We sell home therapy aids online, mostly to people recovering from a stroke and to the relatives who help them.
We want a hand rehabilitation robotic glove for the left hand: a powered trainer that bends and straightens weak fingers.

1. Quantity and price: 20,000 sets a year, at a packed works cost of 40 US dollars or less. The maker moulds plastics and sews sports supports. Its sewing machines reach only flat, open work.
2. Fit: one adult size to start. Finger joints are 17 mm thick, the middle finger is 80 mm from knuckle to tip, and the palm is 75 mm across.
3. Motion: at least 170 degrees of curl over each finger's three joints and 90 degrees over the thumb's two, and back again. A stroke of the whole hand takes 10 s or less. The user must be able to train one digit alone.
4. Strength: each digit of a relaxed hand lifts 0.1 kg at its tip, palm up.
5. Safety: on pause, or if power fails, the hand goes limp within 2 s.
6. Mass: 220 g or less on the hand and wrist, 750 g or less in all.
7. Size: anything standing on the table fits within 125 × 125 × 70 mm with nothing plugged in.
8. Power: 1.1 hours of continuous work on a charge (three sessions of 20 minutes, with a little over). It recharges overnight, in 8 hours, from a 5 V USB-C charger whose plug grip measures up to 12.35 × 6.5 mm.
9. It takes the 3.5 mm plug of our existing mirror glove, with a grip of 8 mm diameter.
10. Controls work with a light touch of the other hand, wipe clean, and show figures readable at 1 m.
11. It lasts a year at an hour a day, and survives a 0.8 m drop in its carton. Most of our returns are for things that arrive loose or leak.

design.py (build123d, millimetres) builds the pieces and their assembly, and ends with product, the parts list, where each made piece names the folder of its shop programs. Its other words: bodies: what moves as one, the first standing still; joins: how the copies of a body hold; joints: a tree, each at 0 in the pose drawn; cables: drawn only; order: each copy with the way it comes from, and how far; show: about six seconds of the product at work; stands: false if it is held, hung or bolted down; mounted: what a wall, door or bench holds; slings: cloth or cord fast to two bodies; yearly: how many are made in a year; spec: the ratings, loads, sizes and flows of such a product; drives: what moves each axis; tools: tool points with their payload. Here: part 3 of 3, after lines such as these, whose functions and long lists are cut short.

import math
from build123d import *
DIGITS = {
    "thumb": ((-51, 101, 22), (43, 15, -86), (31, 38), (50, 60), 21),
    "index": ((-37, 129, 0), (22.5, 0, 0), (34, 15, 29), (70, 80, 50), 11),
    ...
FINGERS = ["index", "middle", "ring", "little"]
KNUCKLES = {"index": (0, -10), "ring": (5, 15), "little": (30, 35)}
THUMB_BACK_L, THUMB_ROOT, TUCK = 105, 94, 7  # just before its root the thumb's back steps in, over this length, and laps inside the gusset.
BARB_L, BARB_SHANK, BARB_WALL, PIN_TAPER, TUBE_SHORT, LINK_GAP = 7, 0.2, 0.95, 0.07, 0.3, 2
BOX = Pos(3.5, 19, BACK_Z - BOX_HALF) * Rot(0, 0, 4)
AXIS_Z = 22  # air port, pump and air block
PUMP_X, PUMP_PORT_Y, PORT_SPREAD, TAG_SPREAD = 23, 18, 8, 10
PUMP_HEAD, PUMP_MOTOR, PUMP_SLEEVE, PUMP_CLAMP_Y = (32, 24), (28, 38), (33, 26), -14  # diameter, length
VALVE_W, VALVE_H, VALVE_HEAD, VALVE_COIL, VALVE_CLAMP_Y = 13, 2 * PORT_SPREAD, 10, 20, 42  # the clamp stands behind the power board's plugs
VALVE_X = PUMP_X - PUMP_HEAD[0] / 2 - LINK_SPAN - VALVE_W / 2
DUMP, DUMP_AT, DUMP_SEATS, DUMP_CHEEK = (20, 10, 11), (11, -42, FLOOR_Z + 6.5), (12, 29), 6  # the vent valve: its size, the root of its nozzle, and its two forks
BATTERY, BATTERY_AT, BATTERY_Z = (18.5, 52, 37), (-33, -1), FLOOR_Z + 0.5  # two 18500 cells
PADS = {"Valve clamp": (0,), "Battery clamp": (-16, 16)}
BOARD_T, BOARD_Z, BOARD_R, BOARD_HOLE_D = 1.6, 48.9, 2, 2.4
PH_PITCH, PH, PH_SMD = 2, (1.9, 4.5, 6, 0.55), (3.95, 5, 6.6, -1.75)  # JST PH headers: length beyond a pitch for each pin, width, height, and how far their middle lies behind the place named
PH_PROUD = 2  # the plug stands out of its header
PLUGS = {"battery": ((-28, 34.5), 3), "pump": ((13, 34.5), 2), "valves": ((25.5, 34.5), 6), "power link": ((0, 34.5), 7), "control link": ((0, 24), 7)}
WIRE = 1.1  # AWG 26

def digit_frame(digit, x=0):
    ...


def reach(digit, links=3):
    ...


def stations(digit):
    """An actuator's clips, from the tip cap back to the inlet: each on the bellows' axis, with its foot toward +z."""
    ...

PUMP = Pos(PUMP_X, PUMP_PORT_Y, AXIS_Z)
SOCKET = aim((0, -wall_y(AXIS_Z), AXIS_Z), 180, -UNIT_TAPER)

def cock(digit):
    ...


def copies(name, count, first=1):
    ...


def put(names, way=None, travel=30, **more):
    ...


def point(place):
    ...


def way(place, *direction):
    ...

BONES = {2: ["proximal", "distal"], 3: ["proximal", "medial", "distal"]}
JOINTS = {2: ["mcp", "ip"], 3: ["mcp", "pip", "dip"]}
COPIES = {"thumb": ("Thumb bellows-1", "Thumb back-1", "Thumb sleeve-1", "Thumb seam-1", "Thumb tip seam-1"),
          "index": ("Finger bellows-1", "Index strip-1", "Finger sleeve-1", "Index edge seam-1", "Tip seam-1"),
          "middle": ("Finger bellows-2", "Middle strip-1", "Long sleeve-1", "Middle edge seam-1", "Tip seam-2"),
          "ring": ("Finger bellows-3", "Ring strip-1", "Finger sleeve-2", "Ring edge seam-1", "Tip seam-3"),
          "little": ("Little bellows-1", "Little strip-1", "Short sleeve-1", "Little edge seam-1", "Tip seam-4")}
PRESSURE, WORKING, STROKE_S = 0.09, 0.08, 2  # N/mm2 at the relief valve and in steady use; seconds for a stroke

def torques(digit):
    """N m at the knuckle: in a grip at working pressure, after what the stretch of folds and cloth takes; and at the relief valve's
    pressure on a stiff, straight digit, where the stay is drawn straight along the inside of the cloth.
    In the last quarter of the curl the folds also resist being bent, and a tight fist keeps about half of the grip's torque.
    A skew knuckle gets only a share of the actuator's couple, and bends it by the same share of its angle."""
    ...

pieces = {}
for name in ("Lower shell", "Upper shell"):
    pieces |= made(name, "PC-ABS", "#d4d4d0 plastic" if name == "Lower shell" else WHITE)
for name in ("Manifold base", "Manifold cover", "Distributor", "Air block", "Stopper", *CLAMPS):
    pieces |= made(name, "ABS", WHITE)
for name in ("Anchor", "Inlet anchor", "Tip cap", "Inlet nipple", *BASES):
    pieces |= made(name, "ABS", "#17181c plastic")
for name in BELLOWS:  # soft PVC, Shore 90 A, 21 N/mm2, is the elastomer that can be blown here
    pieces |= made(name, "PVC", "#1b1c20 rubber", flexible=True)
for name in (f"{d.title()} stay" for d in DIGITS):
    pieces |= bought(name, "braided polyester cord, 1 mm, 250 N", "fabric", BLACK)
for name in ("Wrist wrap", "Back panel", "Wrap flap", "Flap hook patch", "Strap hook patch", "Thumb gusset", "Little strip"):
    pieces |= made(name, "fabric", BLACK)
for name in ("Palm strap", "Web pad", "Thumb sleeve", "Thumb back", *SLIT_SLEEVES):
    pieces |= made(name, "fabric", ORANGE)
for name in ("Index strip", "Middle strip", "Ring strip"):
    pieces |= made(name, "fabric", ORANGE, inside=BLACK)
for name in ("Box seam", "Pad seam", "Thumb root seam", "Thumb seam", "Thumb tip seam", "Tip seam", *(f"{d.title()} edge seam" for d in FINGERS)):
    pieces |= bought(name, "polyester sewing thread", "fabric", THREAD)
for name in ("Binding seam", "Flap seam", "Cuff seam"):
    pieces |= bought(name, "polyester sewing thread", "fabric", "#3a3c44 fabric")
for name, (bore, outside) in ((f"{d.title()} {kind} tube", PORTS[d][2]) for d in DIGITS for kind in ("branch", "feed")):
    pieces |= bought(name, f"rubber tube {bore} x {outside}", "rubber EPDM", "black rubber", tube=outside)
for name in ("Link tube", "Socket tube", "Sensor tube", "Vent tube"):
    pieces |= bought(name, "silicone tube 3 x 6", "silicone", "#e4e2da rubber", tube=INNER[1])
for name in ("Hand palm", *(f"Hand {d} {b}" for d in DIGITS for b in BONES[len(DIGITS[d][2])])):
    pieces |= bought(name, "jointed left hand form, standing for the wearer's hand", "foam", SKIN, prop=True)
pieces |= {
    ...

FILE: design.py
    "Clamp screw": {"bought": "TAPPING 2.9x9.5"},
    "Board screw": {"bought": "TAPPING 2.2x6.5"},
    "Manifold screw": {"bought": "TAPPING 2.2x6.5"},
}

links, stoppers, pads = copies("Link tube", 5), copies("Stopper", 4), copies("Clamp pad", 3)
control_parts = ["Pressure sensor-1", "Control link plug-1"]
power_parts = ["Charging socket-1", "Mirror socket-1", "Battery plug-1", "Load plug-1", "Valve plug-1", "Power link plug-1"]
# "glue" is adhesive film under the panel, feet and pads, solvent cement on ABS and PVC, and contact cement under the manifold.
# Neutral (alkoxy) silicone beds the vent valve, whose coil is on all through a run, and locks the socket nut; it bears 150 C and is safe on PC-ABS.
joins = [
    ["Face panel-1", "Upper shell-1", "glue"], *[[f, "Lower shell-1", "glue"] for f in copies("Foot", 4)],
    *[[p, "Control board-1", "solder"] for p in ("Display-1", *control_parts, *copies("Touch spring", 5))], *[[p, "Power board-1", "solder"] for p in power_parts],
    ["Pump sleeve-1", "Pump-1", "press"], *[[p, c, "glue"] for p, c in zip(pads, (f"{name}-1" for name in PADS for _ in PADS[name]))],
    *[[t, p, "press"] for t, ends in zip([*links, "Socket tube-1", "Sensor tube-1", "Vent tube-1", "Main hose-1"], [
        ("Pump-1", "Delivery valve-1"), ("Pump-1", "Suction valve-1"), ("Air block-1", "Delivery valve-1"), ("Air block-1", "Suction valve-1"), ("Air block-1", "Relief valve-1"),
        ("Air block-1", "Air socket-1"), ("Air block-1", "Pressure sensor-1"), ("Air block-1", "Vent valve-1"), ("Hose plug-1", "Distributor-1")]) for p in ends],
    *[[s, g, "glue"] for s, g in zip(stoppers, ["Air block-1"] * 2 + ["Distributor-1"] * 2)],
    ["Vent valve-1", "Lower shell-1", "glue"], ["Socket nut-1", "Air socket-1", "glue"], ["Hose plug-1", "Air socket-1", "snap"], ["Manifold base-1", "Wrist wrap-1", "glue"],
    *[[a + "-1", b + "-1", "sew"] for a, b in (
        ("Back panel", "Wrist wrap"), ("Wrap flap", "Wrist wrap"), ("Flap binding", "Wrap flap"), ("Flap hook patch", "Wrap flap"), ("Thumb gusset", "Wrist wrap"), ("Web pad", "Back panel"),
        ("Palm strap", "Web pad"), ("Strap hook patch", "Palm strap"), ("Box seam", "Palm strap"), ("Pad seam", "Web pad"), ("Thumb root seam", "Thumb gusset"),
        ("Binding seam", "Flap binding"), ("Flap seam", "Wrap flap"), ("Cuff seam", "Wrist wrap"))],
]
bodies, joints, drives, slings, tools = {"base": ["Lower shell-1"]}, [], [], [], []
flat_work, closing, fitting, first = [], [], [], 1
for n, digit in enumerate(DIGITS, 1):
    places, (bellows_copy, back, sleeve_copy, seam_copy, tip_copy), count = stations(digit), COPIES[digit], len(DIGITS[digit][2])
    title, frame, chain_links = digit.title(), digit_frame(digit), ["base", *(f"{digit} {b}" for b in BONES[count])]
    nipple_copy, stay_copy, root_cloth = f"Inlet nipple-{n}", f"{title} stay-1", "Thumb gusset-1" if digit == "thumb" else "Back panel-1"
    clips = [f"Tip cap-{n}", *copies("Anchor", len(places) - 2, first), f"Inlet anchor-{n}"]
    plates = [f"End base-{2 * n - 1}", *copies("Anchor base", len(places) - 2, first), f"End base-{2 * n}"]
    first += len(places) - 2
    for body in chain_links[1:]:
        bodies[body] = [f"Hand {body}-1"]
    # Back, seam and stay run from the hand to the last link, and fold over all the joints between; the sleeve folds over the last joint.
    bodies[chain_links[1]] += [back, sleeve_copy, seam_copy, stay_copy]
    bodies[chain_links[-1]] += [tip_copy]
    slings += [*([c, "base", chain_links[-1]] for c in (back, seam_copy, stay_copy)), [sleeve_copy, *chain_links[-2:]]]
    for clip, plate, place in zip(clips, plates, places):
        out = (frame.inverse() * place).position.X
        bodies[chain_links[-1 if clip == clips[0] else out > 0]] += [clip, plate]
        joins += [[clip, plate, "glue"], [plate, root_cloth if digit == "thumb" and out < reach(digit) - THUMB_ROOT + TUCK else back, "sew"]]
        joins += [[bellows_copy, clip, "glue"]] * (clip in clips[1:-1])
    joins += [[bellows_copy, nipple_copy, "glue"], [nipple_copy, clips[-1], "glue"], *([stay_copy, plates[k], "tie"] for k in (0, -1))]
    joins += [[back, other, "sew"] for other in (root_cloth, sleeve_copy, seam_copy, tip_copy, stay_copy)] + [[tip_copy, sleeve_copy, "sew"]] + [[seam_copy, root_cloth, "sew"]] * (digit in FINGERS)
    joins += [[f"{title} {kind} tube-1", p, "press"] for kind, end in (("branch", "Distributor-1"), ("feed", nipple_copy)) for p in (end, f"Hand valve body-{n}")]
    # The wearer's joints are the pivots. One pressure bends all of a digit's joints with the same torque, and none can be moved alone.
    # So a digit has one drive, listed at its knuckle, and the same air moves and holds the joints beyond it.
    twist, slant = KNUCKLES.get(digit, (0, 0))
    for k, joint in enumerate(JOINTS[count]):
        joints.append({"name": f"{digit} {joint}", "type": "hinge", "on": chain_links[k], "moves": chain_links[k + 1], "at": point(digit_frame(digit, reach(digit, k))),
                       "axis": way(frame if k else frame * Rot(twist, 0, slant), 0, -1, 0), "range": [0, DIGITS[digit][3][k]], **({"holds_by": "load"} if k else {"flexes": bellows_copy})})
    rated, peak = (round(torque, 3) for torque in torques(digit))
    drives.append({"joint": f"{digit} mcp", "by": [bellows_copy, clips[1]], "rated": rated, "peak": peak, "speed": DIGITS[digit][3][0] / STROKE_S})
    # A lug on the body holds a hand valve's lever to a quarter turn, and its plug's friction keeps it set
    bodies[f"{digit} lever"] = [f"Hand valve plug-{n}"]
    joints.append({"name": f"{digit} valve", "type": "hinge", "on": "base", "moves": f"{digit} lever", "at": point(cock(digit)), "axis": way(cock(digit), 0, 0, 1), "range": [0, 90], "holds_by": [f"Hand valve plug-{n}", f"Hand valve body-{n}"]})
    tools.append({"on": clips[0], "at": point(digit_frame(digit, reach(digit))), "payload_kg": 0.1})
    # Bases and stay go onto the open back, before the sleeve closes the pocket
    outward = way(frame, 0, 0, -1)
    flat_work += [put(back, outward), put(plates, outward, 15), put(stay_copy, in_place="threaded")]
    closing += [put(sleeve_copy, way(frame, 0, 0, 1)), put(seam_copy, in_place="threaded"), put(tip_copy, in_place="threaded")]
    # An actuator is cemented up and leak tested aside, and is then cemented onto its bases in one move
    fitting += [{"group": f"{digit} actuator", "steps": [put(bellows_copy), put(nipple_copy, way(places[0], -1, 0, 0), 12), put(clips[-1], way(places[0], -1, 0, 0), 18), put(clips[:-1], way(places[0], 0, 1, 0), 22)]},
                put(f"@{digit} actuator", outward, 25)]
    fitting += [put(f"{title} feed tube-1", way(places[0], -1, 0, 0), 12)] * (digit in FINGERS)

UP, DOWN, FRONT, LEFT = (0, 0, 1), (0, 0, -1), (0, -1, 0), (-1, 0, 0)
PALM_SIDE, BACK_SIDE, OUT, IN = way(Location(), *UP), way(Location(), *DOWN), list(SOCKET.x_axis.direction), list(-SOCKET.x_axis.direction)
# Soft tubes are pushed onto their barbs and bent into place ("threaded"); those of the lid, and its plugs, while it is held above the shell.
order = [
    put("Lower shell-1"), put("Vent valve-1", UP, 70), put("Air socket-1", OUT), put("Socket nut-1", IN, 20),
    {"group": "air block", "steps": [put("Air block-1"), put(stoppers[0], UP), put(stoppers[1], DOWN), put(links[4], FRONT), put("Relief valve-1", FRONT)]},
    {"group": "pump and valves", "steps": [put("Pump-1"), put("Pump sleeve-1", FRONT, 50), put(links[:2], LEFT), put("Suction valve-1", LEFT), put("Delivery valve-1", LEFT), put(links[2:4], FRONT), put("@air block", FRONT)]},
    put("@pump and valves", UP, 70), put(["Vent tube-1", "Socket tube-1"], in_place="threaded"), put("Battery-1", UP, 70),
    {"group": "valve clamp", "steps": [put("Valve clamp-1"), put(pads[0], DOWN)]}, {"group": "battery clamp", "steps": [put("Battery clamp-1"), put(pads[1:], DOWN, 40)]},
    *(put(clamp, UP, 70) for clamp in ("Pump clamp-1", "@valve clamp", "@battery clamp")), put(copies("Clamp screw", 6), UP, 60),
    {"group": "control", "steps": [put("Control board-1"), put(control_parts, DOWN), put(["Display-1", *copies("Touch spring", 5)], UP)]},
    {"group": "power", "steps": [put("Power board-1"), put(power_parts, DOWN)]},
    {"group": "top", "steps": [put("Upper shell-1"), put("@control", DOWN), put("@power", DOWN), put(copies("Board screw", 6), DOWN), put("Face panel-1", UP)]},
    put("Sensor tube-1", in_place="threaded"), put("@top", UP), put(copies("Case screw", 4), DOWN, 60), put(copies("Foot", 4), DOWN),
    {"group": "manifold", "steps": [put("Distributor-1"), put(stoppers[2], way(BOX, 1, 0, 0)), put(stoppers[3], way(BOX, -1, 0, 0)),
                                    put([f"{d.title()} branch tube-1" for d in FINGERS], way(BOX, 0, 1, 0)), put("Thumb branch tube-1", in_place="threaded"), put("Main hose-1", in_place="threaded"),
                                    put("Manifold cover-1", BACK_SIDE), put("Manifold base-1", PALM_SIDE), put(copies("Manifold screw", 4), PALM_SIDE),
                                    *(put([f"Hand valve body-{n}", f"Hand valve plug-{n}"], way(cock(d), 1, 0, 0), 10) for n, d in enumerate(DIGITS, 1))]},
    {"group": "plug", "steps": [put("Hose plug-1"), put("Plug seal-1", IN, 10)]},
    {"group": "glove", "steps": [
        put([f"{name}-1" for name in pieces if name.startswith("Hand") and "valve" not in name]),
        put("Back panel-1", BACK_SIDE), put("Thumb gusset-1", in_place="wound"), *flat_work, *closing,
        put("Wrist wrap-1", in_place="wound"), put(["Thumb root seam-1", "Cuff seam-1"], in_place="threaded"),
        put("Flap hook patch-1", PALM_SIDE), put("Wrap flap-1", PALM_SIDE), put("Flap binding-1", PALM_SIDE), put("Strap hook patch-1", PALM_SIDE), put("Palm strap-1", PALM_SIDE),
        put("Web pad-1", in_place="wound"), put(["Box seam-1", "Pad seam-1", "Binding seam-1", "Flap seam-1"], in_place="threaded"), *fitting,
        # The manifold slides in from the elbow's side, so that its four valves enter the fingers' feed tubes, and is cemented last
        {"put": ["@manifold"], "path": [way(Location(), 0, -BARB_L - 1, 0), way(Location(), 0, -BARB_L - 1, -30)]}, put("Thumb feed tube-1", in_place="threaded"), put("@plug", IN, 10)]},
    put("@glove", OUT),
]


def pin(plug, k):
    """Where wire k, counted toward +x, enters a plug from below."""
    (x, y), pins = PLUGS[plug]
    return x + (k - (pins - 1) / 2) * PH_PITCH, y, BOARD_Z - (PH_SMD if plug == "control link" else PH)[2] - PH_PROUD


def wire(colour, *points):
    """points: (place, direction) along its way."""
    return {"d": WIRE, "finish": f"{colour} plastic", "through": [["base", list(place), list(direction)] for place, direction in points]}


def rising(plug, k, drop=5):
    x, y, z = pin(plug, k)
    return ((x, y, z - drop), UP), ((x, y, z), UP)


def falling(plug, k):
    return pin(plug, k), DOWN


REAR, RIGHT = (0, 1, 0), (1, 0, 0)
TAG_Y, COIL_Y = PUMP_PORT_Y - PUMP_HEAD[1] / 2 - PUMP_MOTOR[1] - 2.2, PUMP_PORT_Y + VALVE_HEAD / 2 + VALVE_COIL
PACK_X, PACK_Y = BATTERY_AT[0] - BATTERY[0] / 2, BATTERY_AT[1] - BATTERY[1] / 2

# Rails: USB-C 5 V, 0.6 A, through a fuse to the charger, which gives the pack 0.3 A. The pack, 7.4 V, 2 A through a fuse, feeds the pump (0.7 A,
# 0.8 A on a full pack, 1.8 A at the start; its resettable fuse holds 1.1 A, and 0.9 A at 45 C), the two reversing valves together (0.16 A each)
# and the vent valve (0.08 A), each of the three by a MOSFET with a flyback diode. The controller stops the pump as stalled if the pressure
# has not moved 0.5 s into a stroke. The pack's third wire is its thermistor's.
# A regulator makes 5 V, 0.1 A, for the control board: controller, touch keys and buzzer, and through a switch display and pressure sensor. The seven-way link
# carries 5 V, ground, the three gates, the mirror glove's contact and the pack's voltage. The vent valve is held shut all through a run. To grip,
# both reversing valves are powered and the pump blows; to open the hand, neither is, and it sucks. There is no stop button: pause, power key,
# watchdog or a flat pack switch the three MOSFETs off, the vent valve falls open, and pressure or vacuum is gone within a second. The relief
# valve opens at 90 kPa, between the 80 of use and the 100 at which the pump stalls. The wires have slack to lift the lid and pull their plugs.
cables = [
    *[wire(colour, ((PACK_X + 4, PACK_Y, z), FRONT), ((PACK_X - 1.5, PACK_Y - 5.5, z), LEFT), ((PACK_X - 7, PACK_Y, z), REAR), ((PACK_X - 6, 22, z), REAR), ((PACK_X + 2, 30.5, z), RIGHT), rising("battery", k)[1])
      for k, (colour, z) in enumerate((("red", 32), ("white", 30), ("black", 28)))],
    wire("red", ((PUMP_X, TAG_Y, AXIS_Z + TAG_SPREAD), LEFT), ((2.5, -22, 28), (0, 4, -1)), ((2.5, 10, 23), REAR), ((2.5, 23, 23), REAR), ((0.5, 33.5, 16), DOWN), ((6, 34, 10), RIGHT), *rising("pump", 0, 25)),
    wire("black", ((PUMP_X, TAG_Y, AXIS_Z - TAG_SPREAD), LEFT), ((7, -32.5, 17), (-1, 1, 1)), ((2.5, -20, 22), REAR), ((2.5, 10, 21), REAR), ((2.5, 22, 21), REAR), ((0.5, 31.5, 14), DOWN), ((7, 32.5, 8), RIGHT), *rising("pump", 1, 26)),
    *[wire(colour, ((VALVE_X + 4, COIL_Y, z + 2 * k), REAR), ((VALVE_X + 9, COIL_Y + 5, z + 2 * k), RIGHT), ((pin("valves", first_pin)[0] - 5, y, low + 2 * k), (3, -1, 0)), *rising("valves", first_pin + 1 - k, drop))
      for first_pin, z, y, low, drop in ((0, AXIS_Z - PORT_SPREAD + 3, 43, 6, 22), (2, AXIS_Z + PORT_SPREAD - 5, 45, 11, 18)) for k, colour in enumerate(("blue", "red"))],
    *[wire(colour, ((DUMP_AT[0] + DUMP[0] - 2 - 2 * k, DUMP_AT[1], DUMP_AT[2] + DUMP[2] / 2), UP), ((34, -34.5, 22 + 2 * k), (3, 2, 0)), ((45, -22, 22 + 2 * k), REAR), ((45, 24, 22 + 2 * k), REAR),
           ((37, 32.5, 22 + 2 * k), LEFT), *rising("valves", 4 + k, 10 - 2 * k)) for k, colour in enumerate(("red", "blue"))],
    *[wire("red" if k == 0 else "grey", falling("control link", k), ((pin("power link", k)[0], (PLUGS["control link"][0][1] + PLUGS["power link"][0][1]) / 2, pin("power link", k)[2] - 7), REAR), rising("power link", k)[1]) for k in range(7)],
]


def curl(**shares):
    return {f"{d} {j}": round(share * limit) for d, share in shares.items() for j, limit in zip(JOINTS[len(DIGITS[d][3])], DIGITS[d][3])}


def valves(angle, *digits):
    return {f"{d} valve": angle for d in digits}


OPEN, RESTING = curl(**dict.fromkeys(DIGITS, 0)), ("thumb", "middle", "ring", "little")
product = {
    "name": "Pneumatic hand rehabilitation glove with pump unit",
    "yearly": 20000,
    "pieces": pieces, "bodies": bodies, "joins": joins, "joints": joints, "drives": drives, "slings": slings, "tools": tools, "cables": cables, "order": order,
    "show": [{"move": curl(thumb=0.34, index=0.68, middle=0.72, ring=0.66, little=0.55), "seconds": 1.6}, {"move": OPEN, "seconds": 1.3}, {"move": valves(90, *RESTING), "seconds": 0.5},
             {"move": curl(index=0.9), "seconds": 1.3}, {"move": curl(index=0), "seconds": 1.1}, {"move": valves(0, *RESTING), "seconds": 0.4}],
    "spec": {"grams": 680, "loads": [{"in": copy, "bar": 1.1} for copy in ("Air block-1", "Distributor-1", "Thumb bellows-1")], "volts": 7.4, "watts": 8.4, "run_hours": 1.1,
             "flows": [{"of": "air", "bar": 1, "in": list((PUMP * Pos(-5, 0, PORT_SPREAD)).position), "out": point(stations(d)[1]), "open": valves(0, d), "shut": valves(90, d), "bore": 1.3} for d in DIGITS]},
    # The pump unit stands on its own feet; the wearer's arm holds the glove
    "stands": False, "mounted": ["Hand palm-1"],
}
